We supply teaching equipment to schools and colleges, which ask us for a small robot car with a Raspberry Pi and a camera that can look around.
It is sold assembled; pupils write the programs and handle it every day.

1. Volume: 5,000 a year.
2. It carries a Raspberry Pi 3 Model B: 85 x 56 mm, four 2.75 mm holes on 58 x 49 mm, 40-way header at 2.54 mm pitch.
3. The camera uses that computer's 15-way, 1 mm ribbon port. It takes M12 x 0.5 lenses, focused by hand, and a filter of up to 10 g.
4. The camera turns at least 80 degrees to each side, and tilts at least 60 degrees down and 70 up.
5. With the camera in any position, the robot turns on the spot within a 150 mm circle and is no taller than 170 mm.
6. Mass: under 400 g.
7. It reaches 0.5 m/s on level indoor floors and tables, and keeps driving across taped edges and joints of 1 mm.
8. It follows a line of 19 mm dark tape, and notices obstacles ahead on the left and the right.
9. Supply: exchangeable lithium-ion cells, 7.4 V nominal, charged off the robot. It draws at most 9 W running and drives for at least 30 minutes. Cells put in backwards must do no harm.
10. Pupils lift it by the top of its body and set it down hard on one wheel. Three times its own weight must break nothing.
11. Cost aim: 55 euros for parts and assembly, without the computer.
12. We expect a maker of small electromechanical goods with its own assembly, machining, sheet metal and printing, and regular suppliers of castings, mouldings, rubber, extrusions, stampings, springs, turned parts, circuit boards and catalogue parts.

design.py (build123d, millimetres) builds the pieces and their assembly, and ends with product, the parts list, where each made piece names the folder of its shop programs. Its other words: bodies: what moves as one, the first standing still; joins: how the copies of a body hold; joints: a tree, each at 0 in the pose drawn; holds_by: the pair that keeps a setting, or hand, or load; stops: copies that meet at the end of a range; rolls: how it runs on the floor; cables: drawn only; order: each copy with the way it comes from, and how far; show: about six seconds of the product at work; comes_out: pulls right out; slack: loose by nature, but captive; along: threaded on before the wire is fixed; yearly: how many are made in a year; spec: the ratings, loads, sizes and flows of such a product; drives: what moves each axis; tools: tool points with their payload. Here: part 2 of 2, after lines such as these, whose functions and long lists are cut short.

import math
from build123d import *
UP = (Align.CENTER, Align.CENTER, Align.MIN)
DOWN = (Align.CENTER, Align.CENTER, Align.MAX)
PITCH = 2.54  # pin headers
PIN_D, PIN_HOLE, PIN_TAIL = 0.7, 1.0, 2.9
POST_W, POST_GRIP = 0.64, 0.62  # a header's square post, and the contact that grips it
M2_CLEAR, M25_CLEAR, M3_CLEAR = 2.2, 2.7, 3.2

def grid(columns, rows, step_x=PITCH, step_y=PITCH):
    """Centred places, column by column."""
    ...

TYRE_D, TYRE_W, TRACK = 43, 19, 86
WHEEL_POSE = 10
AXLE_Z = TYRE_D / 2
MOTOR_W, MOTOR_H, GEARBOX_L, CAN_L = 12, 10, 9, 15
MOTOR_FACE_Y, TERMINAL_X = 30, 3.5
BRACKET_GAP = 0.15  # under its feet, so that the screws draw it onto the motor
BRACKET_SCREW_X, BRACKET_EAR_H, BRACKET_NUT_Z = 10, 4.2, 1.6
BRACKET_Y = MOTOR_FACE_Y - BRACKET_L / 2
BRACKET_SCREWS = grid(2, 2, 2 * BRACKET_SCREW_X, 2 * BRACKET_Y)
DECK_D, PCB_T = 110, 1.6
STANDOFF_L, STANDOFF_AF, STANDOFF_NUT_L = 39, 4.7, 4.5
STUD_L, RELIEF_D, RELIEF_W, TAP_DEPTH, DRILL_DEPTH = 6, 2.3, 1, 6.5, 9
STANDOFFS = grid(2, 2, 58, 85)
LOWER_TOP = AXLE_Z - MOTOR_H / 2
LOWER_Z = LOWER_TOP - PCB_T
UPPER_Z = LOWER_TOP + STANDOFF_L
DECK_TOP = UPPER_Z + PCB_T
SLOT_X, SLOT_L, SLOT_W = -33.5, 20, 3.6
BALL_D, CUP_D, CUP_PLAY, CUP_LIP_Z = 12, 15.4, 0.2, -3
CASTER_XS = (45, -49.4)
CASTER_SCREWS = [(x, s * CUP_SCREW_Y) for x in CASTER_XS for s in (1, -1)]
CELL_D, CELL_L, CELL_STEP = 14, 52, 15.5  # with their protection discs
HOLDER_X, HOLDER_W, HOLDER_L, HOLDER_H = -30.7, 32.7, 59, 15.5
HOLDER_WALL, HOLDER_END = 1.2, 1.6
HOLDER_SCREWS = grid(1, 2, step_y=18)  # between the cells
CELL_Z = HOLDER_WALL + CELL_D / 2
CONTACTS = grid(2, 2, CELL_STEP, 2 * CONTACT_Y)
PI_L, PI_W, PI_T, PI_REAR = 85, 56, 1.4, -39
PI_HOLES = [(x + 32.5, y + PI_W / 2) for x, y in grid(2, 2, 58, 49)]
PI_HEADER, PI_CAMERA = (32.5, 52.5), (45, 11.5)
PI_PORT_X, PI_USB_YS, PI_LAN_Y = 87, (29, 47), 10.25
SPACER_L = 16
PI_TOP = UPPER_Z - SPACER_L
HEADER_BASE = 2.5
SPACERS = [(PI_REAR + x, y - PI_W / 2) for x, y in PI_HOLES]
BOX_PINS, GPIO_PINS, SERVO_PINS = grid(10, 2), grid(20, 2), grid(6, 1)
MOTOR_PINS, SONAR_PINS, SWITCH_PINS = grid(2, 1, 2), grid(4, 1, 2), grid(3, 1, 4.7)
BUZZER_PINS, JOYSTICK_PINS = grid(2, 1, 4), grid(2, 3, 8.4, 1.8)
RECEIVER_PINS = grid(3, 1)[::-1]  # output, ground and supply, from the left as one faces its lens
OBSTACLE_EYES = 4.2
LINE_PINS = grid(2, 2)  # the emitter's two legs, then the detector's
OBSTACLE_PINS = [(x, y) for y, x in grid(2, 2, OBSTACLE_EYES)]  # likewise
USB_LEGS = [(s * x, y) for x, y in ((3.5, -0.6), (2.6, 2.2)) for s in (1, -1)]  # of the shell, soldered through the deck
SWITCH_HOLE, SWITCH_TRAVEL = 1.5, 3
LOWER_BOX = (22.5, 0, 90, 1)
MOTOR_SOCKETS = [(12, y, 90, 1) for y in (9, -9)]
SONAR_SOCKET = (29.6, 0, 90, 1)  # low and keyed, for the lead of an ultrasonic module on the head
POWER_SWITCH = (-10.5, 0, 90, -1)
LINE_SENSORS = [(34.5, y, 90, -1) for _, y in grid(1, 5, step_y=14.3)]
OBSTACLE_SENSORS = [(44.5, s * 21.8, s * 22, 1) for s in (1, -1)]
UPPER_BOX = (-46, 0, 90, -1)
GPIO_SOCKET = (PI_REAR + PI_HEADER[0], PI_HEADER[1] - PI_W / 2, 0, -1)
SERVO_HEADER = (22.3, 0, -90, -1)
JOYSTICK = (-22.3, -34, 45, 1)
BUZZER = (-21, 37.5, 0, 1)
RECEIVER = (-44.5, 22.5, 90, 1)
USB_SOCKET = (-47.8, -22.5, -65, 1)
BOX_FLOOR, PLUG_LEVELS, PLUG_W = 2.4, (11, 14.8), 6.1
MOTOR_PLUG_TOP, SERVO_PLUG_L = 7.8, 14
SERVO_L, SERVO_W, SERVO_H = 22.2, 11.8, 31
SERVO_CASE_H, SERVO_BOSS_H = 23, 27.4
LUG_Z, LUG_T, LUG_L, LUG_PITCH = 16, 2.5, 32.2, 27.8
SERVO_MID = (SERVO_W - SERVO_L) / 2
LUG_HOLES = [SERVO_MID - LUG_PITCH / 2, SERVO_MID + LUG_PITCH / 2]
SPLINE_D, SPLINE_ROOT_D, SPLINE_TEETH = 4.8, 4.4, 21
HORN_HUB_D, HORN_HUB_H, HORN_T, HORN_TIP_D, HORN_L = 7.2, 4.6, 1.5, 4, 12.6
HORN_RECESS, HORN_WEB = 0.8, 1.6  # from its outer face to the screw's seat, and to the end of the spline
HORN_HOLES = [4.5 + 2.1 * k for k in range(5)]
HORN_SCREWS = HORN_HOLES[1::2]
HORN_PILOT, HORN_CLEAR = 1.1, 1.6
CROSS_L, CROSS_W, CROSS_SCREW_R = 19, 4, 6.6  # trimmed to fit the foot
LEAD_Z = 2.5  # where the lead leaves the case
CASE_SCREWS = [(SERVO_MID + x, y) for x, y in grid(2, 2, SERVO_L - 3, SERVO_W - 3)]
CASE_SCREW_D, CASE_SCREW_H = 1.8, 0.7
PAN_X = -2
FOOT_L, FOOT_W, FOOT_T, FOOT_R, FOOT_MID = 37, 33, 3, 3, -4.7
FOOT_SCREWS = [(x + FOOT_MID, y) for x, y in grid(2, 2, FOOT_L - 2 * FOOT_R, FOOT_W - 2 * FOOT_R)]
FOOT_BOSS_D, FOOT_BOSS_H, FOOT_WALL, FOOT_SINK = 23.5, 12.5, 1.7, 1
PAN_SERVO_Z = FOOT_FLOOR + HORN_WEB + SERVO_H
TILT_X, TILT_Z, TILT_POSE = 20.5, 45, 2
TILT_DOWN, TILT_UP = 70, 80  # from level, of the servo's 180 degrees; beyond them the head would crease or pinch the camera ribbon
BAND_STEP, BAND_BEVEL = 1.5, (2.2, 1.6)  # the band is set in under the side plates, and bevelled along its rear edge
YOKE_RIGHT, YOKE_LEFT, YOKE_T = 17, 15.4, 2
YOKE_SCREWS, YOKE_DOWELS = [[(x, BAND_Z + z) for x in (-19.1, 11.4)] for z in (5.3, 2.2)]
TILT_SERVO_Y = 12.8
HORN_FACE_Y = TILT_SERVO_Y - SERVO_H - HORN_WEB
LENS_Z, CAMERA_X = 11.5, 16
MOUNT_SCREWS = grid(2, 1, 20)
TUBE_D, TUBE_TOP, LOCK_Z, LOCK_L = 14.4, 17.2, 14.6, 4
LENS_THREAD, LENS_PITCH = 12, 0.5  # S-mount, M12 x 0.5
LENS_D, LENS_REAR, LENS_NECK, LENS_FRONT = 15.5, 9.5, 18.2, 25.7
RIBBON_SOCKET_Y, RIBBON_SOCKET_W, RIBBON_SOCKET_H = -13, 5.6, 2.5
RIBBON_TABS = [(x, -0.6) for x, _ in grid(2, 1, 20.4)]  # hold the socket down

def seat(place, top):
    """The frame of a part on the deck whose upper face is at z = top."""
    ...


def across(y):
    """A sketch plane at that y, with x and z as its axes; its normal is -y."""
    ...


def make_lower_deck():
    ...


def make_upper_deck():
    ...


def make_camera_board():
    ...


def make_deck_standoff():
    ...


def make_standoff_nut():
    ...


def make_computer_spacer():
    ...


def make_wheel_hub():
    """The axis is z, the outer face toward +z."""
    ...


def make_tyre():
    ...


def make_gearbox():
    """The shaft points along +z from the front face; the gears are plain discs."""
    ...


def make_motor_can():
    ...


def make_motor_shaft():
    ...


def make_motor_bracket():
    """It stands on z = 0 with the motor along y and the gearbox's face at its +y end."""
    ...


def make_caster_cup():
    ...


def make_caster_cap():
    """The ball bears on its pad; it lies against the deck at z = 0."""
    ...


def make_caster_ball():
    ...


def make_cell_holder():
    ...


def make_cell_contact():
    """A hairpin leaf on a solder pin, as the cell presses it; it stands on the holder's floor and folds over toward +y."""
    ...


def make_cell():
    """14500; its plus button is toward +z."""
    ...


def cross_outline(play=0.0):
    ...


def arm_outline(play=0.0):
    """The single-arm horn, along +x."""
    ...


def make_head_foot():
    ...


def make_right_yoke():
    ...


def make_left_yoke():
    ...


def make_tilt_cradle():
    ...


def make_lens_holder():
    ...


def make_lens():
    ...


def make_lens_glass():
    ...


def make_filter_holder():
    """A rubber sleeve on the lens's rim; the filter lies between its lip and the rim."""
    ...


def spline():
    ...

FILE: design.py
def make_servo_case():
    with BuildPart() as case:
        with BuildSketch():
            with Locations((SERVO_MID, 0)):
                RectangleRounded(SERVO_L, SERVO_W, 0.6)
        extrude(amount=SERVO_CASE_H)
        with BuildSketch(*[Plane.XY.offset(z) for z in (4.5, LUG_Z + LUG_T + 0.6)]):  # seams of the three-part case
            with Locations((SERVO_MID, 0)):
                Rectangle(SERVO_L + 1, SERVO_W + 1)
                RectangleRounded(SERVO_L - 0.4, SERVO_W - 0.4, 0.4, mode=Mode.SUBTRACT)
        extrude(amount=0.3, mode=Mode.SUBTRACT)
        with BuildSketch(Plane.XY.offset(LUG_Z)):
            with Locations((SERVO_MID, 0)):
                RectangleRounded(LUG_L, SERVO_W, 0.6)
            with Locations(*[(x, 0) for x in LUG_HOLES]):
                Circle(M2_CLEAR / 2, mode=Mode.SUBTRACT)
            with Locations(*[(SERVO_MID + s * LUG_L / 2, 0) for s in (1, -1)]):
                Rectangle(LUG_L - LUG_PITCH, 1, mode=Mode.SUBTRACT)
        extrude(amount=LUG_T)
        with BuildSketch(Plane.XY.offset(SERVO_CASE_H)):
            Circle(SERVO_W / 2 - 0.1)
            with Locations((-6, 0)):
                Circle(2.7)
        extrude(amount=SERVO_BOSS_H - SERVO_CASE_H)
        with Locations((0, 0, LUG_Z)):  # room of the output gear
            Cylinder(SPLINE_D / 2 + 0.04, SERVO_H, align=UP, mode=Mode.SUBTRACT)
        with Locations((0, 0, SERVO_CASE_H)):
            Cylinder(4.9, 3.2, align=UP, mode=Mode.SUBTRACT)
        with Locations(*CASE_SCREWS):
            Hole(CASE_SCREW_D / 2, CASE_SCREW_H)
    return case.part


def make_servo_case_screw():
    """Its head, sunk in the bottom of the case; the long shank is left out."""
    with BuildPart() as head:
        Cylinder(CASE_SCREW_D / 2, CASE_SCREW_H, align=UP)
        chamfer(head.edges().group_by(Axis.Z)[0], 0.2)
        with BuildSketch():
            Rectangle(1.1, 0.25)
            Rectangle(0.25, 1.1)
        extrude(amount=0.4, mode=Mode.SUBTRACT)
    return head.part


def make_servo_output():
    with BuildPart() as output:
        with Locations((0, 0, LUG_Z + 0.05)):
            Cylinder(SPLINE_D / 2, SERVO_BOSS_H - LUG_Z, align=UP)
        with Locations((0, 0, SERVO_CASE_H + 0.05)):
            Cylinder(4.7, 3.1, align=UP)
        with BuildSketch(Plane.XY.offset(SERVO_BOSS_H)):
            add(spline())
        extrude(amount=SERVO_H - SERVO_BOSS_H)
        with Locations((0, 0, SERVO_H)):
            Hole(1, 6)  # M2
    return output.part


def horn(outline, holes):
    """The outer face is z = 0, and the hub points to the servo."""
    with BuildPart() as part:
        extrude(outline, HORN_T)
        Cylinder(HORN_HUB_D / 2, HORN_HUB_H, align=UP)
        with BuildSketch(Plane.XY.offset(HORN_WEB)):
            add(spline())
        extrude(amount=HORN_HUB_H, mode=Mode.SUBTRACT)
        with Locations((0, 0, HORN_HUB_H)):
            Cone(SPLINE_ROOT_D / 2 - 0.1, SPLINE_D / 2 + 0.3, 0.6, align=DOWN, mode=Mode.SUBTRACT)
        Hole(2.2, HORN_RECESS)
        Hole(M2_CLEAR / 2)
        with Locations(*holes):
            Hole(HORN_PILOT / 2)
    return part.part


def make_pan_horn():
    return horn(cross_outline(), PolarLocations(CROSS_SCREW_R, 4).local_locations)


def make_tilt_horn():
    return horn(arm_outline(), [(r, 0) for r in HORN_HOLES])


# ---------------------------------------------------------------- computer, bought; z = 0 is its board's upper face

def make_computer_board():
    with BuildPart() as board:
        with BuildSketch():
            RectangleRounded(PI_L, PI_W, 3, align=(Align.MIN, Align.MIN))
        extrude(amount=-PI_T)
        with Locations(*PI_HOLES):
            Hole(2.75 / 2)
    return board.part


def make_computer_ports():
    """The steel shells: two USB stacks, network, HDMI and power."""
    front = (Align.MAX, Align.CENTER, Align.MIN)
    side = (Align.CENTER, Align.MIN, Align.MIN)
    with BuildPart() as ports:
        with Locations(*[(PI_PORT_X, y) for y in PI_USB_YS]):
            Box(17.3, 14.2, 15.6, align=front)
            with Locations((0, 0, 1.4)):  # lips round the mouths
                Box(0.6, 15.4, 13, align=front)
            with Locations((0, 0, -0.4)):
                Box(0.6, 11.6, 16.2, align=front)
            with Locations(*[(-6, y, z) for _, y in grid(1, 2, step_y=14.2) for z in (3.8, 12)]):  # spring fingers in the sides
                Box(6, 0.6, 2, mode=Mode.SUBTRACT)
            with Locations((0, 0, 1.2), (0, 0, 9.4)):
                Box(9, 12.6, 5.2, align=front, mode=Mode.SUBTRACT)
        with Locations((PI_PORT_X, PI_LAN_Y)):
            Box(21.3, 16, 13.5, align=front)
            with Locations((0, 0, 4)):
                Box(14, 11.8, 7.5, align=front, mode=Mode.SUBTRACT)
            with Locations((0, 0, 1.4)):
                Box(14, 5, 3, align=front, mode=Mode.SUBTRACT)
                with Locations(*grid(1, 2, step_y=11)):  # windows of its two lamps
                    Box(0.6, 3, 1.8, align=front, mode=Mode.SUBTRACT)
        for x, width, depth, height in ((32, 15, 11.5, 6.3), (10.6, 7.6, 5.6, 2.8)):
            with Locations((x, -1.2)):
                Box(width, depth, height, align=side)
                with Locations((0, 0, 0.5)):
                    Box(width - 1, depth - 1.5, height - 1, align=side, mode=Mode.SUBTRACT)
    return ports.part


def make_computer_chips():
    """All that is black: chips, header base, audio jack, ribbon sockets and USB tongues."""
    with BuildPart() as chips:
        for x, y, size in ((27, 31, 14), (57, 35, 9), (12, 13, 4)):
            with Locations((x, y)):
                Box(size, size, 1.1, align=UP)
        with Locations((38, 31, -PI_T)):
            Box(12, 12, 0.9, align=DOWN)
        with Locations(PI_HEADER):
            Box(20 * PITCH, 2 * PITCH, HEADER_BASE, align=UP)
        with Locations((53.5, 6.25)):
            Box(7, 12.5, 6, align=UP)
        with Locations(across(0).location):
            with Locations((53.5, 3)):
                Cylinder(3, 2.5, align=UP)
                Hole(1.75, 10)
        with Locations(PI_CAMERA, (3.6, PI_W / 2)):
            Box(4, 21, 5.5, align=UP)
            with Locations((0, 0, 5.5)):
                Box(1.2, 16.4, 3.5, align=DOWN, mode=Mode.SUBTRACT)
        with Locations(*[(PI_PORT_X - 9, y, z) for y in PI_USB_YS for z in (4, 12.2)]):
            Box(8.4, 11, 1.8, align=(Align.MIN, Align.CENTER, Align.MIN))
    return chips.part


def make_computer_pins():
    with BuildPart() as posts:
        with Locations(*[(PI_HEADER[0] + x, PI_HEADER[1] + y, HEADER_BASE) for x, y in GPIO_PINS]):
            Box(POST_W, POST_W, 6, align=UP)
    return posts.part


def make_memory_card():
    """A microSD card in its slot under the board."""
    with BuildPart() as card:
        with Locations((5, PI_W / 2, -PI_T)):
            Box(15, 11, 1, align=DOWN)
        with Locations((8, PI_W / 2, -PI_T)):
            Box(11.5, 12.4, 1.4, align=DOWN)
    return card.part


# ---------------------------------------------------------------- parts on the boards, bought; z = 0 is the board's face

def make_solder_pin(diameter=PIN_D):
    with BuildPart() as pin:
        Cylinder(diameter / 2, PIN_TAIL, align=DOWN)
    return pin.part


def make_box_header():
    """2 x 10 at 2.54, DIN 41651, with its key slot beside the odd pins."""
    with BuildPart() as header:
        Box(33, 8.9, 9, align=UP)
        with Locations((0, 0, BOX_FLOOR)):
            Box(30.6, PLUG_W + 0.3, 9, align=UP, mode=Mode.SUBTRACT)
            with Locations((0, -4)):
                Box(4.4, 2, 9, align=UP, mode=Mode.SUBTRACT)
            with Locations(*BOX_PINS):
                Box(POST_W, POST_W, 6, align=UP)
    return header.part


def make_ribbon_plug():
    """The ribbon is pierced in the lower slot and folded back through the strain relief."""
    with BuildPart() as plug:
        with Locations((0, 0, BOX_FLOOR)):
            Box(30.3, PLUG_W, 14.2, align=UP)
            with Locations((0, -PLUG_W / 2)):
                Box(3.8, 1.8, 6, align=UP)
            with Locations(*BOX_PINS):
                Box(POST_GRIP, POST_GRIP, 6.4, align=UP, mode=Mode.SUBTRACT)
        with Locations(*[(0, 0, z) for z in PLUG_LEVELS]):
            Box(26, PLUG_W, 1.4, mode=Mode.SUBTRACT)
    return plug.part


def make_computer_socket():
    height = SPACER_L - HEADER_BASE
    with BuildPart() as strip:
        Box(20 * PITCH + 0.4, 2 * PITCH, height, align=UP)
        with Locations(*[(x, y, height) for x, y in GPIO_PINS]):
            Box(POST_W + 0.02, POST_W + 0.02, 6.4, align=DOWN, mode=Mode.SUBTRACT)
    return strip.part


def make_servo_header():
    """A right-angle header; its posts point to +y."""
    with BuildPart() as header:
        with Locations((0, HEADER_BASE)):
            Box(6 * PITCH, PITCH + 1.2, PITCH + 0.2, align=(Align.CENTER, Align.MAX, Align.MIN))
        with Locations(*[(x, HEADER_BASE, PITCH / 2 + 0.1) for x, _ in SERVO_PINS]):
            Box(POST_W, 6, POST_W, align=(Align.CENTER, Align.MIN, Align.CENTER))
    return header.part


def make_servo_plug():
    """Its mouth is at y = 0."""
    ahead = (Align.CENTER, Align.MIN, Align.CENTER)
    with BuildPart() as plug:
        Box(3 * PITCH - 0.1, SERVO_PLUG_L, PITCH, align=ahead)
        chamfer(plug.edges().filter_by(Axis.Y).group_by(Axis.Z)[-1], 0.5)
        with Locations(*grid(3, 1)):
            Box(POST_GRIP, 6.4, POST_GRIP, align=ahead, mode=Mode.SUBTRACT)
    return plug.part


def keyed_socket(pins):
    """JST PH, with a key slot."""
    span = pins[-1][0] - pins[0][0]
    with BuildPart() as shroud:
        Box(span + 3.9, 4.5, 6, align=UP)
        with Locations((0, 0, 1.5)):
            Box(span + 2.9, 3.5, 6, align=UP, mode=Mode.SUBTRACT)
            with Locations((0, 2)):
                Box(span - 0.4, 1, 6, align=UP, mode=Mode.SUBTRACT)
    return shroud.part


def make_motor_socket():
    return keyed_socket(MOTOR_PINS)


def make_sonar_socket():
    return keyed_socket(SONAR_PINS)


def make_motor_plug():
    with BuildPart() as plug:
        with Locations((0, 0, 1.5)):
            Box(4.92, 3.52, MOTOR_PLUG_TOP - 1.5, align=UP)
            with Locations((0, 1.8)):
                Box(1.4, 0.8, 4.5, align=UP)
        with Locations((0, 0, MOTOR_PLUG_TOP)):
            Box(5.8, 4.4, 1, align=DOWN)
    return plug.part


def make_line_sensor():
    with BuildPart() as sensor:
        Box(6.4, 4.9, 6.5, align=UP)
        with Locations(*[(x, y, 6.5) for x, y in grid(2, 1, 3)]):
            Hole(1.15, 0.8)
    return sensor.part


def make_obstacle_sensor():
    """It looks toward +x."""
    with BuildPart() as sensor:
        Box(6, 8.7, 5, align=UP)
        with Locations(Plane.YZ.offset(3).location):
            with Locations(*[(y, 2.5) for y, _ in grid(2, 1, OBSTACLE_EYES)]):
                Hole(1.55, 1)
    return sensor.part


def make_switch_case():
    with BuildPart() as case:
        Box(12.7, 6.6, 6.4, align=UP)
        with Locations((0, 0, 3.5)):
            Box(7 + SWITCH_TRAVEL, 5.1, 2.1, align=UP, mode=Mode.SUBTRACT)
            Box(3.6 + SWITCH_TRAVEL, 3.1, 3, align=UP, mode=Mode.SUBTRACT)
    return case.part


def make_switch_slider():
    with BuildPart() as slider:
        with Locations((0, 0, 3.55)):
            Box(7, 5, 2, align=UP)
            Box(3, 3, 6.5, align=UP)
    return slider.part


def make_joystick_case():
    with BuildPart() as case:
        Box(7.5, 7.5, 2, align=UP)
        chamfer(case.edges().filter_by(Axis.Z), 1.2)
        Cylinder(2.4, 2.7, align=UP)
        with Locations(*JOYSTICK_PINS):
            Box(1.6, 0.8, 0.4, align=UP)
    return case.part


def make_joystick_stem():
    with BuildPart() as stem:
        with Locations((0, 0, 2.7)):
            Cylinder(1.6, 0.8, align=UP)
            Box(2, 2, 3.8, align=UP)
    return stem.part


def make_buzzer():
    with BuildPart() as buzzer:
        Cylinder(4.6, 5.5, align=UP)
        fillet(buzzer.edges().group_by(Axis.Z)[-1], 0.4)
        with Locations((0, 0, 5.5)):
            Hole(0.9, 1.5)
    return buzzer.part


def make_infrared_receiver():
    """Its lens looks toward +y."""
    with BuildPart() as receiver:
        Box(6.4, 3.2, 7.5, align=UP)
        with Locations((0, 1.5, 4.5)):
            Sphere(2.2, rotation=(90, 0, 0), arc_size1=-90, arc_size2=0, align=None)
    return receiver.part


def make_usb_socket():
    """Micro-B; its mouth is toward -y."""
    with BuildPart() as shell:
        Box(7.5, 5.6, 2.6, align=UP)
        chamfer(shell.edges().filter_by(Axis.Y).group_by(Axis.Z)[0], 0.6)
        with Locations((0, -0.6, 0.4)):
            Box(6, 4.4, 1.85, align=UP, mode=Mode.SUBTRACT)
        with Locations((0, 0, 1.3)):
            Box(5, 4.4, 0.6, align=UP)
        with Locations(*[(x, -0.6, 2.6) for x, _ in grid(2, 1, 4.4)]):  # windows for the plug's latches
            Box(0.7, 1.2, 0.4, align=DOWN, mode=Mode.SUBTRACT)
        with Locations((0, -2.8, 2.3)):  # the mouth's lip
            Box(6, 0.4, 0.6, align=(Align.CENTER, Align.MIN, Align.MIN))
        with Locations(*[(x, y, 0.8) for x, y in USB_LEGS]):
            Box(0.3, 0.8, 0.8 + PCB_T, align=DOWN)
    return shell.part


def make_ribbon_socket():
    """FFC, 15 ways at 1 mm; its mouth is toward -y."""
    with BuildPart() as body:
        Box(21, RIBBON_SOCKET_W, RIBBON_SOCKET_H, align=UP)
        with Locations((0, -RIBBON_SOCKET_W / 2, RIBBON_SOCKET_H / 2)):
            Box(16.4, 7, 1.2, mode=Mode.SUBTRACT)
        with Locations(*RIBBON_TABS):
            Box(1.4, 2.2, 0.3, align=UP)
    return body.part


def make_image_sensor():
    with BuildPart() as sensor:
        Box(7, 7, 1, align=UP)
        with Locations((0, 0, 1)):
            Box(3.7, 2.7, 0.2, align=DOWN, mode=Mode.SUBTRACT)
    return sensor.part


# ---------------------------------------------------------------- screws and nuts

def pan_screw(d, length, head_d, head_h, point):
    with BuildPart() as screw:
        with BuildSketch(Plane.XZ) as section:
            Polygon((0, head_h), (0, -length), (point[0] / 2, -length), (d / 2, point[1] - length), (d / 2, 0), (head_d / 2, 0), (head_d / 2, head_h), align=None)
            fillet(section.vertices().group_by(Axis.Y)[-1].sort_by(Axis.X)[-1], 0.55 * head_h)
        revolve(axis=Axis.Z)
        with BuildSketch(Plane.XY.offset(head_h)):
            Rectangle(0.55 * head_d, 0.13 * head_d)
            Rectangle(0.13 * head_d, 0.55 * head_d)
        extrude(amount=-0.55 * head_h, mode=Mode.SUBTRACT)
    return screw.part


def make_machine_screw(d, length):
    """ISO 7045."""
    head_d, head_h = {1.6: (3.2, 1.3), 2: (4, 1.6), 2.5: (5, 2.1), 3: (5.6, 2.4)}[d]
    return pan_screw(d, length, head_d, head_h, (0.76 * d, 0.12 * d))


def make_tapping_screw(d, length):
    return pan_screw(d, length, 1.9 * d, 0.83 * d, (0.2 * d, 0.8 * d))


def make_nut():
    """ISO 10511 M2, with a nylon insert against the drives' shaking."""
    with BuildPart() as nut:
        with BuildSketch():
            RegularPolygon(2, 6, major_radius=False)
        extrude(amount=1.6)
        with Locations((0, 0, 1.6)):
            Cone(1.9, 1.6, 0.6, align=UP)
        Hole(1)
    return nut.part


# ---------------------------------------------------------------- frames

FLIP = Rot(180, 0, 0)
HEAD = Pos(PAN_X, 0, DECK_TOP)
LEVEL = HEAD * Pos(TILT_X, 0, TILT_Z)
CRADLE = LEVEL * Rot(0, -TILT_POSE, 0)
IN_CRADLE = Plane((0, TILT_SERVO_Y, 0), x_dir=(0, 0, -1), z_dir=(0, -1, 0)).location
PAN_SERVO, TILT_SERVO = HEAD * Pos(0, 0, PAN_SERVO_Z) * FLIP, CRADLE * IN_CRADLE
TILT_OUTPUT = LEVEL * IN_CRADLE * Rot(0, 0, -90)
PAN_HORN, TILT_HORN = [output * Pos(0, 0, SERVO_H + HORN_WEB) * FLIP for output in (PAN_SERVO, TILT_OUTPUT)]
CAMERA = CRADLE * Plane((CAMERA_X, 0, LENS_Z), x_dir=(0, 1, 0), z_dir=(1, 0, 0)).location
OPTICS = CAMERA * Pos(0, 0, PCB_T)
COMPUTER = Pos(PI_REAR, -PI_W / 2, PI_TOP)
HOLDER = Pos(HOLDER_X, 0, LOWER_TOP)
MOTORS = [Pos(0, s * MOTOR_FACE_Y, AXLE_Z) * Rot(-90 * s, 0, 0) for s in (1, -1)]  # left, right
SHAFTS = [motor * Rot(0, 0, WHEEL_POSE) for motor in MOTORS]
WHEELS = [shaft * Pos(0, 0, TRACK / 2 - MOTOR_FACE_Y) for shaft in SHAFTS]
SERVO_PLUGS = [seat(SERVO_HEADER, DECK_TOP) * Pos(x, HEADER_BASE, PITCH / 2 + 0.1) for x, _ in grid(2, 1, 3 * PITCH)]

if __name__ == "__main__":
    standoff, standoff_nut, spacer = make_deck_standoff(), make_standoff_nut(), make_computer_spacer()
    hub, tyre, bracket = make_wheel_hub(), make_tyre(), make_motor_bracket()
    gearbox, can, shaft = make_gearbox(), make_motor_can(), make_motor_shaft()
    cup, cap, ball = make_caster_cup(), make_caster_cap(), make_caster_ball()
    contact, cell = make_cell_contact(), make_cell()
    servo_case, case_screw, servo_output = make_servo_case(), make_servo_case_screw(), make_servo_output()
    pin, switch_pin = make_solder_pin(), make_solder_pin(1.2)
    box_header, ribbon_plug, servo_plug = make_box_header(), make_ribbon_plug(), make_servo_plug()
    motor_socket, motor_plug = make_motor_socket(), make_motor_plug()
    line_sensor, obstacle_sensor = make_line_sensor(), make_obstacle_sensor()
    m3x6, m25x6, m2x6, m2x5, nut = make_machine_screw(3, 6), make_machine_screw(2.5, 6), make_machine_screw(2, 6), make_machine_screw(2, 5), make_nut()
    st2x6, st2x8, st2x22, st14x4 = make_tapping_screw(2, 6), make_tapping_screw(2, 8), make_tapping_screw(2, 22), make_tapping_screw(1.4, 4)
    boxes = [seat(LOWER_BOX, LOWER_TOP), seat(UPPER_BOX, DECK_TOP)]

    assembly = Compound(children=[
        Pos(0, 0, LOWER_Z) * make_lower_deck(),  # Lower deck-1
        Pos(0, 0, UPPER_Z) * make_upper_deck(),  # Upper deck-1
        *[Pos(x, y, LOWER_TOP) * standoff for x, y in STANDOFFS],  # Deck standoff
        *[Pos(x, y, LOWER_Z - STANDOFF_NUT_L) * standoff_nut for x, y in STANDOFFS],  # Standoff nut
        *[Pos(x, y, DECK_TOP) * m3x6 for x, y in STANDOFFS],  # Deck screw
        *[motor * gearbox for motor in MOTORS],  # Gearbox
        *[motor * can for motor in MOTORS],  # Motor
        *[place * shaft for place in SHAFTS],  # Motor shaft
        *[wheel * hub for wheel in WHEELS],  # Wheel hub
        *[wheel * tyre for wheel in WHEELS],  # Tyre
        *[Rot(0, 0, angle) * Pos(0, BRACKET_Y, LOWER_TOP + BRACKET_GAP) * bracket for angle in (0, 180)],  # Motor bracket
        *[Pos(x, y, LOWER_Z) * FLIP * m2x6 for x, y in BRACKET_SCREWS],  # Bracket screw
        *[Pos(x, y, LOWER_TOP + BRACKET_GAP + BRACKET_NUT_Z) * Rot(0, 0, 30) * nut for x, y in BRACKET_SCREWS],  # Bracket nut
        *[Pos(x, 0, BALL_D / 2) * cup for x in CASTER_XS],  # Caster cup
        *[Pos(x, 0, LOWER_Z) * cap for x in CASTER_XS],  # Caster cap
        *[Pos(x, 0, BALL_D / 2) * ball for x in CASTER_XS],  # Caster ball
        *[Pos(x, y, LOWER_TOP) * st2x6 for x, y in CASTER_SCREWS],  # Caster screw
        HOLDER * make_cell_holder(),  # Cell holder-1
        *[HOLDER * Pos(x, y, HOLDER_WALL) * m2x6 for x, y in HOLDER_SCREWS],  # Cell holder screw
        *[HOLDER * Pos(x, y, -PCB_T) * FLIP * nut for x, y in HOLDER_SCREWS],  # Cell holder nut
        *[HOLDER * Pos(x, y) * Rot(0, 0, 180 * (y > 0)) * contact for x, y in CONTACTS],  # Cell contact
        *[HOLDER * Pos(s * CELL_STEP / 2, 0, CELL_Z) * Rot(90 * s, 0, 0) * cell for s in (-1, 1)],  # Cell
        seat(POWER_SWITCH, LOWER_TOP) * make_switch_case(),  # Power switch-1
        *[seat(POWER_SWITCH, LOWER_TOP) * Pos(x, y) * switch_pin for x, y in SWITCH_PINS],  # Power switch pin
        seat(POWER_SWITCH, LOWER_TOP) * Pos(SWITCH_TRAVEL / 2, 0) * make_switch_slider(),  # Switch slider-1
        *[seat(place, LOWER_TOP) * line_sensor for place in LINE_SENSORS],  # Line sensor
        *[seat(place, LOWER_TOP) * Pos(x, y) * pin for place in LINE_SENSORS for x, y in LINE_PINS],  # Line sensor pin
        *[seat(place, LOWER_TOP) * obstacle_sensor for place in OBSTACLE_SENSORS],  # Obstacle sensor
        *[seat(place, LOWER_TOP) * Pos(x, y) * pin for place in OBSTACLE_SENSORS for x, y in OBSTACLE_PINS],  # Obstacle sensor pin
        seat(SONAR_SOCKET, LOWER_TOP) * make_sonar_socket(),  # Sonar socket-1
        *[seat(SONAR_SOCKET, LOWER_TOP) * Pos(x, y) * pin for x, y in SONAR_PINS],  # Sonar socket pin
        *[seat(place, LOWER_TOP) * motor_socket for place in MOTOR_SOCKETS],  # Motor socket
        *[seat(place, LOWER_TOP) * Pos(x, y) * pin for place in MOTOR_SOCKETS for x, y in MOTOR_PINS],  # Motor socket pin
        *[seat(place, LOWER_TOP) * motor_plug for place in MOTOR_SOCKETS],  # Motor plug
        *[place * box_header for place in boxes],  # Box header
        *[place * Pos(x, y) * pin for place in boxes for x, y in BOX_PINS],  # Box header pin
        *[place * ribbon_plug for place in boxes],  # Ribbon plug
        seat(GPIO_SOCKET, DECK_TOP) * make_computer_socket(),  # Computer socket-1
        *[seat(GPIO_SOCKET, DECK_TOP) * Pos(x, y) * pin for x, y in GPIO_PINS],  # Computer socket pin
        seat(SERVO_HEADER, DECK_TOP) * make_servo_header(),  # Servo header-1
        *[seat(SERVO_HEADER, DECK_TOP) * Pos(x, y) * pin for x, y in SERVO_PINS],  # Servo header pin
        *[place * servo_plug for place in SERVO_PLUGS],  # Servo plug
        seat(JOYSTICK, DECK_TOP) * make_joystick_case(),  # Joystick-1
        seat(JOYSTICK, DECK_TOP) * make_joystick_stem(),  # Joystick stem-1
        seat(BUZZER, DECK_TOP) * make_buzzer(),  # Buzzer-1
        *[seat(BUZZER, DECK_TOP) * Pos(x, y) * pin for x, y in BUZZER_PINS],  # Buzzer pin
        seat(RECEIVER, DECK_TOP) * make_infrared_receiver(),  # Infrared receiver-1
        *[seat(RECEIVER, DECK_TOP) * Pos(x, y) * pin for x, y in RECEIVER_PINS],  # Infrared receiver pin
        seat(USB_SOCKET, DECK_TOP) * make_usb_socket(),  # USB socket-1
        COMPUTER * make_computer_board(),  # Computer board-1
        COMPUTER * make_computer_ports(),  # Computer ports-1
        COMPUTER * make_computer_chips(),  # Computer chips-1
        COMPUTER * make_computer_pins(),  # Computer pins-1
        COMPUTER * make_memory_card(),  # Memory card-1
        *[Pos(x, y, PI_TOP) * spacer for x, y in SPACERS],  # Computer spacer
        *[place * m25x6 for place in [Pos(x, y, DECK_TOP) for x, y in SPACERS] + [Pos(x, y, PI_TOP - PI_T) * FLIP for x, y in SPACERS]],  # Spacer screw
        HEAD * make_head_foot(),  # Head foot-1
        *[HEAD * Pos(x, y, FOOT_T - FOOT_SINK) * m2x6 for x, y in FOOT_SCREWS],  # Foot screw
        *[HEAD * Pos(x, y, -PCB_T) * FLIP * nut for x, y in FOOT_SCREWS],  # Foot nut
        PAN_HORN * make_pan_horn(),  # Pan horn-1
        TILT_HORN * make_tilt_horn(),  # Tilt horn-1
        *[PAN_HORN * place * Pos(0, 0, -FOOT_WALL) * FLIP * st14x4 for place in PolarLocations(CROSS_SCREW_R, 4)],  # Horn screw
        *[TILT_HORN * Pos(r, 0, YOKE_T - YOKE_RIGHT - HORN_FACE_Y - 1.3) * st14x4 for r in HORN_SCREWS],  # Horn screw
        *[place * Pos(0, 0, HORN_RECESS) * FLIP * m2x5 for place in (PAN_HORN, TILT_HORN)],  # Centre screw
        *[place * servo_case for place in (PAN_SERVO, TILT_SERVO)],  # Servo case
        *[place * Pos(x, y) * case_screw for place in (PAN_SERVO, TILT_SERVO) for x, y in CASE_SCREWS],  # Servo case screw
        *[place * servo_output for place in (PAN_SERVO, TILT_OUTPUT)],  # Servo output
        HEAD * make_right_yoke(),  # Right yoke-1
        HEAD * make_left_yoke(),  # Left yoke-1
        *[HEAD * Pos(x, YOKE_LEFT - BAND_STEP, z) * Rot(-90, 0, 0) * st2x22 for x, z in YOKE_SCREWS],  # Yoke screw
        CRADLE * make_tilt_cradle(),  # Tilt cradle-1
        *[TILT_SERVO * Pos(x, 0, LUG_Z + LUG_T) * st2x8 for x in LUG_HOLES],  # Servo screw
        CAMERA * make_camera_board(),  # Camera board-1
        OPTICS * make_image_sensor(),  # Image sensor-1
        OPTICS * Pos(0, RIBBON_SOCKET_Y) * make_ribbon_socket(),  # Ribbon socket-1
        OPTICS * make_lens_holder(),  # Lens holder-1
        *[CAMERA * Pos(x, y) * FLIP * st2x6 for x, y in MOUNT_SCREWS],  # Holder screw
        OPTICS * make_lens(),  # Lens-1
        OPTICS * make_lens_glass(),  # Lens glass-1
        OPTICS * make_filter_holder(),  # Filter holder-1
        OPTICS * Pos(0, LENS_THREAD / 2 + LOCK_L, LOCK_Z) * Rot(-90, 0, 0) * make_machine_screw(1.6, LOCK_L),  # Lock screw-1
    ])


# ---------------------------------------------------------------- product


def at(frame, x=0.0, y=0.0, z=0.0):
    return [round(v, 3) for v in (frame * Pos(x, y, z)).position]


def copies(name, count, first=1):
    return [f"{name}-{k}" for k in range(first, first + count)]


def wire(d, finish, path, start, end):
    """A conductor through (body, point) pairs; it leaves and arrives in the given directions."""
    points = [Vector(*p) for _, p in path]
    ways = [Vector(*start), *[(b - a).normalized() + (c - b).normalized() for a, b, c in zip(points, points[1:], points[2:])], Vector(*end)]
    return {"d": d, "finish": finish,
            "through": [[body, [round(v, 2) for v in p], [round(v, 3) for v in way.normalized()]] for (body, _), p, way in zip(path, points, ways)]}


def shifted(path, y):
    """One core of a flat cable, y beside its middle; where the cable is twisted, a point gives the way across it."""
    return [(body, Vector(*p) + Vector(*(twist[0] if twist else (0, 1, 0))).normalized() * y) for body, p, *twist in path]


def put(names, way=None, travel=20):
    step = {"put": [names] if isinstance(names, str) else names}
    return step | {"from": list(way), "travel": travel} if way else step


ABOVE, BELOW, LEFT, RIGHT, BEHIND = (0, 0, 1), (0, 0, -1), (0, 1, 0), (0, -1, 0), (-1, 0, 0)
AHEAD, OVER = at(Rot(0, -TILT_POSE, 0), x=1), at(Rot(0, -TILT_POSE, 0), z=1)
BACK, UNDER = [-v for v in AHEAD], [-v for v in OVER]
CSI_X, CSI_Y, _ = at(COMPUTER, *PI_CAMERA)
RIBBON_X, LEAD_X = SLOT_X - 0.8, SLOT_X + 0.8

CAMERA_RIBBON = [
    ("cradle", at(OPTICS, 0, RIBBON_SOCKET_Y - 0.5, RIBBON_SOCKET_H / 2)), ("cradle", at(OPTICS, 0, -19, RIBBON_SOCKET_H / 2 - 0.1)),
    ("cradle", at(CRADLE, 14, 0, -16)), ("cradle", at(CRADLE, 4, 0, -19)), ("yoke", at(LEVEL, -6.2, 0, -12.5)), ("yoke", at(LEVEL, -9.5, 0, -4)),
    ("yoke", at(HEAD, 5, 0, 50), (0.2, 1, 0.3)), ("yoke", at(HEAD, -9, 0, 54.5), (0, 1, 0.35)), ("chassis", (-32, 0, 104)),
    ("chassis", (-45.5, 0, 82), (0.25, 1, 0)), ("chassis", (-42, 0, 67), (0.1, 1, 0)),
    ("chassis", (RIBBON_X, 0, DECK_TOP - 0.5)), ("chassis", (-28, -1, 49.5)), ("chassis", (-13, -9, 49)),
    ("chassis", (CSI_X - 5, CSI_Y, 49.5)), ("chassis", (CSI_X, CSI_Y, 45.5)), ("chassis", (CSI_X, CSI_Y, PI_TOP + 2.3))]
DECK_RIBBON = [("chassis", p) for p in (
    (LOWER_BOX[0], 0, LOWER_TOP + PLUG_LEVELS[1]), (LOWER_BOX[0] - 4, 0, LOWER_TOP + PLUG_LEVELS[1]), (4, 0, 34.2), (-46, 0, 34.2),
    (-55, 0, 39.5), (UPPER_BOX[0] - 4, 0, UPPER_Z - PLUG_LEVELS[0]), (UPPER_BOX[0], 0, UPPER_Z - PLUG_LEVELS[0]))]
PLUG_ENDS = sorted(at(plug, y=SERVO_PLUG_L) for plug in SERVO_PLUGS)
PAN_LEAD = [
    ("yoke", at(PAN_SERVO, SERVO_W / 2, 0, LEAD_Z)), ("yoke", at(HEAD, 9, -3, 38.5)), ("yoke", at(HEAD, 4, -8, 41.5)), ("yoke", at(HEAD, -6, -10, 42.5)),
    ("yoke", at(HEAD, -14, -9, 45.5)), ("chassis", (-28, -7, 94)), ("chassis", (-37.5, -6, 84)), ("chassis", (-35.5, -5, 68)),
    ("chassis", (LEAD_X, -5, DECK_TOP - 0.5)), ("chassis", (-26, -4, 51.6)), ("chassis", (-4, -4, 51.6)), ("chassis", min(PLUG_ENDS, key=lambda p: p[1]))]

TILT_LEAD = [
    ("cradle", at(TILT_SERVO, SERVO_W / 2, 0, LEAD_Z)), ("cradle", at(CRADLE, -4, 10.3, -10)), ("yoke", at(LEVEL, -11, 10.3, -3)),
    ("yoke", at(HEAD, 2, 10.3, 56)), ("yoke", at(HEAD, -4, 10.3, 60.5)), ("yoke", at(HEAD, -10, 10.3, 55)), ("yoke", at(HEAD, -15, 10, 39)),
    ("chassis", (-26, 9.5, 92)), ("chassis", (-33.5, 7, 83)), ("chassis", (-33, 5, 68)),
    ("chassis", (LEAD_X, 5, DECK_TOP - 0.5)), ("chassis", (-26, 4, 51.6)), ("chassis", (-4, 4, 51.6)), ("chassis", max(PLUG_ENDS, key=lambda p: p[1]))]
LEAD_CORES = ((-1.2, "brown plastic"), (0, "red plastic"), (1.2, "orange plastic"))


def motor_wire(side, pole):
    """From a terminal of the left (1) or right (-1) motor to its plug."""
    x, y = MOTOR_SOCKETS[0][:2]
    terminal_y = MOTOR_FACE_Y - GEARBOX_L - CAN_L - 1
    path = [(pole * TERMINAL_X, side * terminal_y, AXLE_Z + 0.75), ((pole * TERMINAL_X + x) / 2, side * (terminal_y + y + pole) / 2, 29 - pole * 0.6),
            (x, side * (y + pole), LOWER_TOP + MOTOR_PLUG_TOP)]
    return wire(1, "red plastic" if pole > 0 else "black plastic", [("chassis", p) for p in path], ABOVE, BELOW)


def made(folder, material, finish, **more):
    return {"folder": folder, "material": material, "finish": finish, **more}


def unit(bought, *parts):
    """The parts of one bought unit: (name, finish, material, grams)."""
    return {name: {"bought": bought, "finish": finish, "material": material, "grams": grams} for name, finish, material, grams in parts}


def soldered(name, bought, grams, finish="black plastic"):
    return unit(bought, (name, finish, "PA6", grams), (f"{name} pin", "tin", "brass C260", 0.01))


def thread(male, d, pitch, start, end):
    return {"male": male, "d": d, "pitch": pitch, "from": [0, 0, start], "to": [0, 0, end]}


def with_pins(name, *numbers):
    count = len(PINS_OF[name])
    return [copy for k in numbers for copy in (f"{name}-{k}", *copies(f"{name} pin", count, (k - 1) * count + 1))]


PINS_OF = {"Power switch": SWITCH_PINS, "Line sensor": LINE_PINS, "Obstacle sensor": OBSTACLE_PINS, "Sonar socket": SONAR_PINS, "Motor socket": MOTOR_PINS,
           "Box header": BOX_PINS, "Computer socket": GPIO_PINS, "Servo header": SERVO_PINS, "Buzzer": BUZZER_PINS, "Infrared receiver": RECEIVER_PINS}
BLUE, BLACK, WHITE = "#12509e plastic", "black plastic", "white plastic"
pieces = {
    "Lower deck": made("lower_deck", "FR4", BLUE),
    "Upper deck": made("upper_deck", "FR4", BLUE),
    "Camera board": made("camera_board", "FR4", BLACK),
    "Deck standoff": made("deck_standoff", "brass C360", "brass",
                          threads=[thread(True, 3, 0.5, -RELIEF_W, -STUD_L), thread(False, 3, 0.5, STANDOFF_L, STANDOFF_L - TAP_DEPTH)]),
    "Standoff nut": made("standoff_nut", "brass C360", "brass", threads=[thread(False, 3, 0.5, 0, STANDOFF_NUT_L)]),
    "Computer spacer": made("computer_spacer", "brass C360", "brass"),
    "Wheel hub": made("wheel_hub", "ABS", WHITE),
    "Tyre": made("tyre", "rubber NR", "black rubber"),
    "Motor bracket": made("motor_bracket", "ABS", WHITE),
    "Caster cup": made("caster_cup", "acetal (POM)", WHITE),
    "Caster cap": made("caster_cap", "acetal (POM)", WHITE),
    "Cell holder": made("cell_holder", "ABS", BLACK),
    "Cell contact": made("cell_contact", "spring steel", "nickel", flexible=True),
    "Head foot": made("head_foot", "ABS", BLACK),
    "Right yoke": made("right_yoke", "ABS", BLACK),
    "Left yoke": made("left_yoke", "ABS", BLACK),
    "Tilt cradle": made("tilt_cradle", "ABS", BLACK),
    "Lens holder": made("lens_holder", "ABS", BLACK),
    "Filter holder": made("filter_holder", "rubber NR", "black rubber"),
    **unit("N20 gear motor 6 V 600 rpm 30:1, 0.6 A stall", ("Gearbox", "brass", "brass C260", 2.5), ("Motor", "steel", "steel DC01", 6.7),
           ("Motor shaft", "steel", "steel C45", 0.8)),
    **unit("SG90 micro servo 4.8 V 0.18 N m", ("Servo case", "#1446c8 plastic", "PC", 8.5), ("Servo output", WHITE, "acetal (POM)", 0.5),
           ("Servo case screw", "steel", "steel DC01", 0.01)),
    **unit("SG90 cross horn, trimmed", ("Pan horn", WHITE, "PA6", 0.3)),
    **unit("SG90 single-arm horn", ("Tilt horn", "#c9cdd4 plastic", "PA6", 0.25)),
    **unit("Raspberry Pi 3 Model B computer 5 V 6 W", ("Computer board", "#1d7a3a plastic", "FR4", 16), ("Computer ports", "steel", "steel DC01", 19),
           ("Computer chips", BLACK, "PA6", 8), ("Computer pins", "gold", "brass C260", 0.8), ("Memory card", BLACK, "PC", 0.5)),
    **unit("M12 lens 6 mm f/2", ("Lens", BLACK, "aluminium 6061-T6", 4), ("Lens glass", "#1b2440 plastic", "glass", 0.25)),
    **unit("Li-ion cell 14500 3.7 V 800 mAh with protection circuit", ("Cell", "#2f62c4 plastic", "steel DC01", 20)),
    **unit("slide switch SS-12D06 3 A", ("Power switch", "steel", "steel DC01", 1), ("Power switch pin", "tin", "brass C260", 0.03),
           ("Switch slider", BLACK, "PA6", 0.2)),
    **unit("five-way joystick switch 50 mA", ("Joystick", "steel", "stainless steel 304", 0.3), ("Joystick stem", BLACK, "PA6", 0.05)),
    **soldered("Line sensor", "ITR20001/T reflective sensor", 0.25),
    **soldered("Obstacle sensor", "ST188 reflective sensor", 0.35),
    **soldered("Sonar socket", "JST B4B-PH-K socket 2 A", 0.2, WHITE),
    **soldered("Motor socket", "JST B2B-PH-K socket 2 A", 0.1, WHITE),
    **soldered("Box header", "box header 2 x 10, 2.54", 2, "#d9dcdc plastic"),
    **soldered("Computer socket", "stacking socket strip 2 x 20, 2.54", 4.5),
    **soldered("Servo header", "right-angle pin header 1 x 6, 2.54", 0.4),
    **soldered("Buzzer", "magnetic buzzer 9 mm 5 V 30 mA", 0.7),
    **soldered("Infrared receiver", "infrared receiver 38 kHz 3.3 V", 0.3),
    **unit("JST PHR-2 plug 2 A", ("Motor plug", WHITE, "PA6", 0.1)),
    **unit("IDC plug 2 x 10 with strain relief", ("Ribbon plug", "#d9dcdc plastic", "PBT-GF30", 2.5)),
    **unit("servo plug, three ways", ("Servo plug", BLACK, "PA6", 0.3)),
    **unit("USB micro-B socket with four through-hole shell legs", ("USB socket", "steel", "stainless steel 304", 0.3)),
    **unit("FFC socket 15 ways, 1 mm", ("Ribbon socket", "#d8d2c0 plastic", "PA6", 0.4)),
    **unit("OV5647 image sensor", ("Image sensor", "dark grey plastic", "glass", 0.1)),
    **{name: {"bought": size} for name, size in (
        ("Caster ball", "BALL 12"), ("Deck screw", "ISO7045 M3x6"), ("Spacer screw", "ISO7045 M2.5x6"), ("Bracket screw", "ISO7045 M2x6"),
        ("Foot screw", "ISO7045 M2x6"), ("Centre screw", "ISO7045 M2x5"), ("Lock screw", "ISO7045 M1.6x4"), ("Bracket nut", "ISO10511 M2"),
        ("Foot nut", "ISO10511 M2"), ("Caster screw", "TAPPING 2x6"), ("Holder screw", "TAPPING 2x6"), ("Servo screw", "TAPPING 2x8"),
        ("Yoke screw", "TAPPING 2x22"), ("Horn screw", "TAPPING 1.4x4"), ("Cell holder screw", "ISO7045 M2x6"), ("Cell holder nut", "ISO10511 M2"))},
}
pieces["Servo output"]["threads"] = [thread(False, 2, 0.4, SERVO_H, SERVO_H - 6)]
pieces["Lens"]["threads"] = [thread(True, LENS_THREAD, LENS_PITCH, LENS_NECK, LENS_REAR)]

UNDER_LOWER = [*with_pins("Line sensor", 1, 2, 3, 4, 5), *with_pins("Power switch", 1)]
ON_LOWER = [*with_pins("Obstacle sensor", 1, 2), *with_pins("Sonar socket", 1), *with_pins("Motor socket", 1, 2), *with_pins("Box header", 1)]
UNDER_UPPER = [*with_pins("Box header", 2), *with_pins("Computer socket", 1), *with_pins("Servo header", 1)]
ON_UPPER = [*with_pins("Buzzer", 1), *with_pins("Infrared receiver", 1), "Joystick-1", "USB socket-1"]
PAN_CASE, TILT_CASE = [[f"Servo case-{k}", *copies("Servo case screw", 4, 4 * k - 3)] for k in (1, 2)]
FOCUS_AT = at(OPTICS, z=LENS_NECK)

product = {
    "name": "AlphaBot2-Pi camera robot",
    "yearly": 5000,
    "pieces": pieces,
    "bodies": {
        "chassis": ["Lower deck-1"],
        "left wheel": ["Motor shaft-1", "Wheel hub-1", "Tyre-1"],
        "right wheel": ["Motor shaft-2", "Wheel hub-2", "Tyre-2"],
        "front ball": ["Caster ball-1"],
        "rear ball": ["Caster ball-2"],
        "slider": ["Switch slider-1"],
        "yoke": [*PAN_CASE, "Right yoke-1", "Left yoke-1", *copies("Yoke screw", 2), "Tilt horn-1", *copies("Horn screw", 2, 5),
                 "Centre screw-2", "Servo output-2"],
        "cradle": ["Tilt cradle-1", *TILT_CASE, *copies("Servo screw", 2), "Camera board-1", "Image sensor-1", "Ribbon socket-1",
                   "Lens holder-1", *copies("Holder screw", 2), "Lock screw-1"],
        "lens": ["Lens-1", "Lens glass-1", "Filter holder-1"],
    },
    "joins": [
        # Only the pins are soldered; a plastic body hangs on them
        *[[part, "Lower deck-1", "solder"] for part in UNDER_LOWER + ON_LOWER + copies("Cell contact", 4)],
        *[[part, "Upper deck-1", "solder"] for part in UNDER_UPPER + ON_UPPER],
        *[[part, "Camera board-1", "solder"] for part in ("Image sensor-1", "Ribbon socket-1")],
        # A contact only sticks in its hole until it is soldered; two screws hold the holder
        *[[contact, "Cell holder-1", "press"] for contact in copies("Cell contact", 4)],
        # A tyre is stretched on, and a plug is held by its sprung contacts and pulls out by hand
        *[[f"{a}-{k}", f"{b}-{k}", "press"] for k in (1, 2)
          for a, b in (("Motor shaft", "Wheel hub"), ("Wheel hub", "Tyre"), ("Motor plug", "Motor socket"), ("Ribbon plug", "Box header"))],
        *[[plug, "Servo header-1", "press"] for plug in copies("Servo plug", 2)],
        *[[half, "Servo case-1", "clamp"] for half in ("Right yoke-1", "Left yoke-1")],
        *[[cell, "Cell holder-1", "snap"] for cell in copies("Cell", 2)],
        ["Camera board-1", "Tilt cradle-1", "snap"],
        ["Filter holder-1", "Lens-1", "press"],
    ],
    "joints": [
        *[{"name": name, "type": "hinge", "on": "chassis", "moves": name, "at": at(motor), "axis": [0, 1, 0]}
          for name, motor in zip(("left wheel", "right wheel"), MOTORS)],
        {"name": "pan", "type": "hinge", "on": "chassis", "moves": "yoke", "at": at(HEAD, z=FOOT_BOSS_H), "axis": [0, 0, 1], "range": [-90, 90]},
        {"name": "tilt", "type": "hinge", "on": "yoke", "moves": "cradle", "at": at(LEVEL), "axis": [0, -1, 0], "range": [-TILT_DOWN - TILT_POSE, TILT_UP - TILT_POSE]},
        # The lock screw is slackened before the lens is turned; it has no joint of its own
        {"name": "focus", "type": "screw", "on": "cradle", "moves": "lens", "at": FOCUS_AT, "axis": AHEAD, "pitch": LENS_PITCH,
         "range": [-360 * (LENS_NECK - TUBE_TOP) / LENS_PITCH, 360 * 16], "comes_out": True, "holds_by": ["Lock screw-1", "Lens-1"]},
        {"name": "power", "type": "slide", "on": "chassis", "moves": "slider", "at": at(seat(POWER_SWITCH, LOWER_TOP), z=5), "axis": [0, -1, 0],
         "range": [0, SWITCH_TRAVEL], "holds_by": ["Switch slider-1", "Power switch-1"]},
        # A ball also rises by BALL_LIFT in its cup, so the robot stands on its tyres and one ball at a time
        *[{"name": name, "type": "ball", "on": "chassis", "moves": name, "at": [x, 0, BALL_D / 2], "axis": [0, 1, 0], "slack": True}
          for name, x in zip(("front ball", "rear ball"), CASTER_XS)],
    ],
    "stops": [{"joint": "power", "at": end, "between": ["Switch slider-1", "Power switch-1"]} for end in (0, SWITCH_TRAVEL)],
    "drives": [
        *[{"joint": name, "by": [f"Gearbox-{k}", f"Motor shaft-{k}"], "rated": 0.01, "peak": 0.04, "speed": 3600, "brake": False}
          for k, name in enumerate(("left wheel", "right wheel"), 1)],
        *[{"joint": name, "by": [f"Servo case-{k}", f"Servo output-{k}"], "rated": 0.06, "peak": 0.18, "speed": 500, "brake": False}
          for k, name in enumerate(("pan", "tilt"), 1)],
    ],
    "tools": [{"on": "Lens-1", "at": at(OPTICS, z=LENS_FRONT), "payload_kg": 0.01}],
    "rolls": {"along": [1, 0, 0], "wheels": [["left wheel", "Tyre-1"], ["right wheel", "Tyre-2"]]},
    # Rails:
    #   Cells, 7.4 V, 1.2 A running and 3.0 A for a moment if all four drives stall: two in series, a P-channel FET that blocks them
    #   if they lie the wrong way round, and a second, 5 A, whose gate the slide switch works to stop everything. Behind it each deck has a resettable fuse.
    #   The cells are charged off the robot; the USB socket is a serial console, with a TVS array on its data lines and VBUS.
    #   Lower deck, 7.4 V: its fuse holds 1.1 A and trips at 2 A.
    #   Motors, 0.6 A each at stall: through the TB6612FNG (1.2 A a channel), duty held to 70%; red and black wires, keyed plugs.
    #   Lower deck, 5 V 0.4 A from an AP63205 converter: colour lamps and sonar socket. 3.3 V 0.12 A, linear from 5 V (0.2 W lost):
    #   comparator, line and obstacle sensors.
    #   Upper deck, 7.4 V, 1.0 A running and 2.1 A for a moment from flat cells: three 1 A cores of the deck ribbon, and three for
    #   the return; its fuse holds 1.6 A and trips at 2.8 A.
    #   Upper deck, 5 V 2.4 A at most from a TPS62133, a synchronous converter of 93 %: computer 1.2 A, servos 0.6 A each at stall.
    #   Upper deck, 3.3 V 0.05 A, linear from 5 V: TLV1543, PCA9685, infrared receiver.
    #   Camera, 3.3 V 0.25 A from the computer by the camera ribbon; 2.8 V and 1.5 V are made on its board.
    # Signals:
    #   Bridge inputs (two a motor, pulsed for speed), obstacle outputs, sonar and lamp data: computer's GPIO, by the deck ribbon.
    #   Line sensors: TLV1543, by the same.
    #   Pan and tilt servos: PCA9685 channels 0 and 1, by their three-core leads; their potentiometers are read inside them.
    "cables": [
        *[wire(1, WHITE, shifted(CAMERA_RIBBON, y), UNDER, BELOW) for y, _ in grid(15, 1, 1)],
        *[wire(1.2, "#c8408c plastic" if k == 0 else "light grey plastic", shifted(DECK_RIBBON, y), BEHIND, (1, 0, 0))
          for k, (y, _) in enumerate(grid(20, 1, PITCH / 2))],
        *[wire(1.2, colour, shifted(PAN_LEAD, y), (1, 0, 0), (1, 0, 0)) for y, colour in LEAD_CORES],
        *[wire(1.2, colour, shifted(TILT_LEAD, y), UNDER, (1, 0, 0)) for y, colour in LEAD_CORES],
        *[motor_wire(side, pole) for side in (1, -1) for pole in (1, -1)],
    ],
    "order": [
        put("Lower deck-1"),
        put([*UNDER_LOWER, "Switch slider-1"], BELOW),
        put(ON_LOWER, ABOVE),
        {"group": "holder", "steps": [put("Cell holder-1"), put(copies("Cell contact", 4), ABOVE)]},
        put("@holder", ABOVE), put(copies("Cell holder screw", 2), ABOVE), put(copies("Cell holder nut", 2), BELOW),
        *[step for k in (1, 2) for step in (
            {"group": f"caster {k}", "steps": [put(f"Caster cup-{k}"), put(f"Caster ball-{k}", ABOVE), put(f"Caster cap-{k}", ABOVE)]},
            put(f"@caster {k}", BELOW), put(copies("Caster screw", 2, 2 * k - 1), ABOVE))],
        put([f"{part}-{k}" for k in (1, 2) for part in ("Gearbox", "Motor", "Motor shaft")], ABOVE),
        put(copies("Motor bracket", 2), ABOVE),
        put(copies("Bracket nut", 4), ABOVE),
        put(copies("Bracket screw", 4), BELOW),
        put([*copies("Motor plug", 2), "Ribbon plug-1"], ABOVE),
        *[step for k, side in ((1, LEFT), (2, RIGHT)) for step in (
            {"group": f"wheel {k}", "steps": [put(f"Wheel hub-{k}"), put(f"Tyre-{k}", side, 25)]}, put(f"@wheel {k}", side, 25))],
        put(copies("Deck standoff", 4), ABOVE),
        put(copies("Standoff nut", 4), BELOW, 8),
        put(copies("Cell", 2), ABOVE),  # changed by lifting the upper deck off its four screws
        {"group": "foot", "steps": [put("Head foot-1"), put("Pan horn-1", ABOVE), put(copies("Horn screw", 4), BELOW)]},
        {"group": "right half", "steps": [put("Right yoke-1"), put("Tilt horn-1", RIGHT), put(copies("Horn screw", 2, 5), LEFT)]},
        {"group": "camera", "steps": [
            put("Camera board-1"), put(["Image sensor-1", "Ribbon socket-1"], AHEAD), put("Lens holder-1", AHEAD),
            put(copies("Holder screw", 2), BACK), put(["Lens-1", "Lens glass-1"], AHEAD), put("Lock screw-1", OVER),
            put("Filter holder-1", AHEAD)]},
        # The tilt servo goes in from behind, so that its lead passes no post, and then keeps the cradle on its pin.
        # The pan servo sticks between the left half's ribs; the right half runs on the dowels onto the spline.
        {"group": "head", "steps": [
            put("Left yoke-1"), put("Tilt cradle-1", LEFT, 6), put([*TILT_CASE, "Servo output-2"], BACK, 50), put(copies("Servo screw", 2), RIGHT),
            put([*PAN_CASE, "Servo output-1"], RIGHT), put("@right half", RIGHT, 25), put(copies("Yoke screw", 2), LEFT, 25),
            put("Centre screw-2", RIGHT), put("@camera", AHEAD)]},
        {"group": "top", "steps": [
            put("Upper deck-1"),
            put(UNDER_UPPER, BELOW),
            put([*ON_UPPER, "Joystick stem-1"], ABOVE),
            put("@foot", ABOVE), put(copies("Foot screw", 4), ABOVE), put(copies("Foot nut", 4), BELOW),
            put("@head", ABOVE), put("Centre screw-1", BELOW), put("Servo plug-1", BEHIND, 8), put("Servo plug-2", BEHIND, 8),
            put(copies("Computer spacer", 4), BELOW), put(copies("Spacer screw", 4), ABOVE, 8),
            put(["Computer board-1", "Computer ports-1", "Computer chips-1", "Computer pins-1", "Memory card-1"], BELOW),
            put(copies("Spacer screw", 4, 5), BELOW)]},
        put("@top", ABOVE, 30),
        put(copies("Deck screw", 4), ABOVE),
        {"put": ["Ribbon plug-2"], "path": [[0, 0, -6.7], [-20, 0, 0]]},
    ],
    "show": [
        {"move": {"roll": 140}, "seconds": 1.2},
        {"move": {"pan": 75, "tilt": 20}, "seconds": 1},
        {"move": {"pan": -75, "tilt": -30}, "seconds": 1.4},
        {"move": {"pan": 0, "tilt": 55}, "seconds": 1},
        {"move": {"roll": 0, "tilt": 0}, "seconds": 1.4},
    ],
    "spec": {
        "grams": 325,
        "size": [None, 110, 132],
        "volts": 7.4,
        "watts": 9,  # running
    },
}
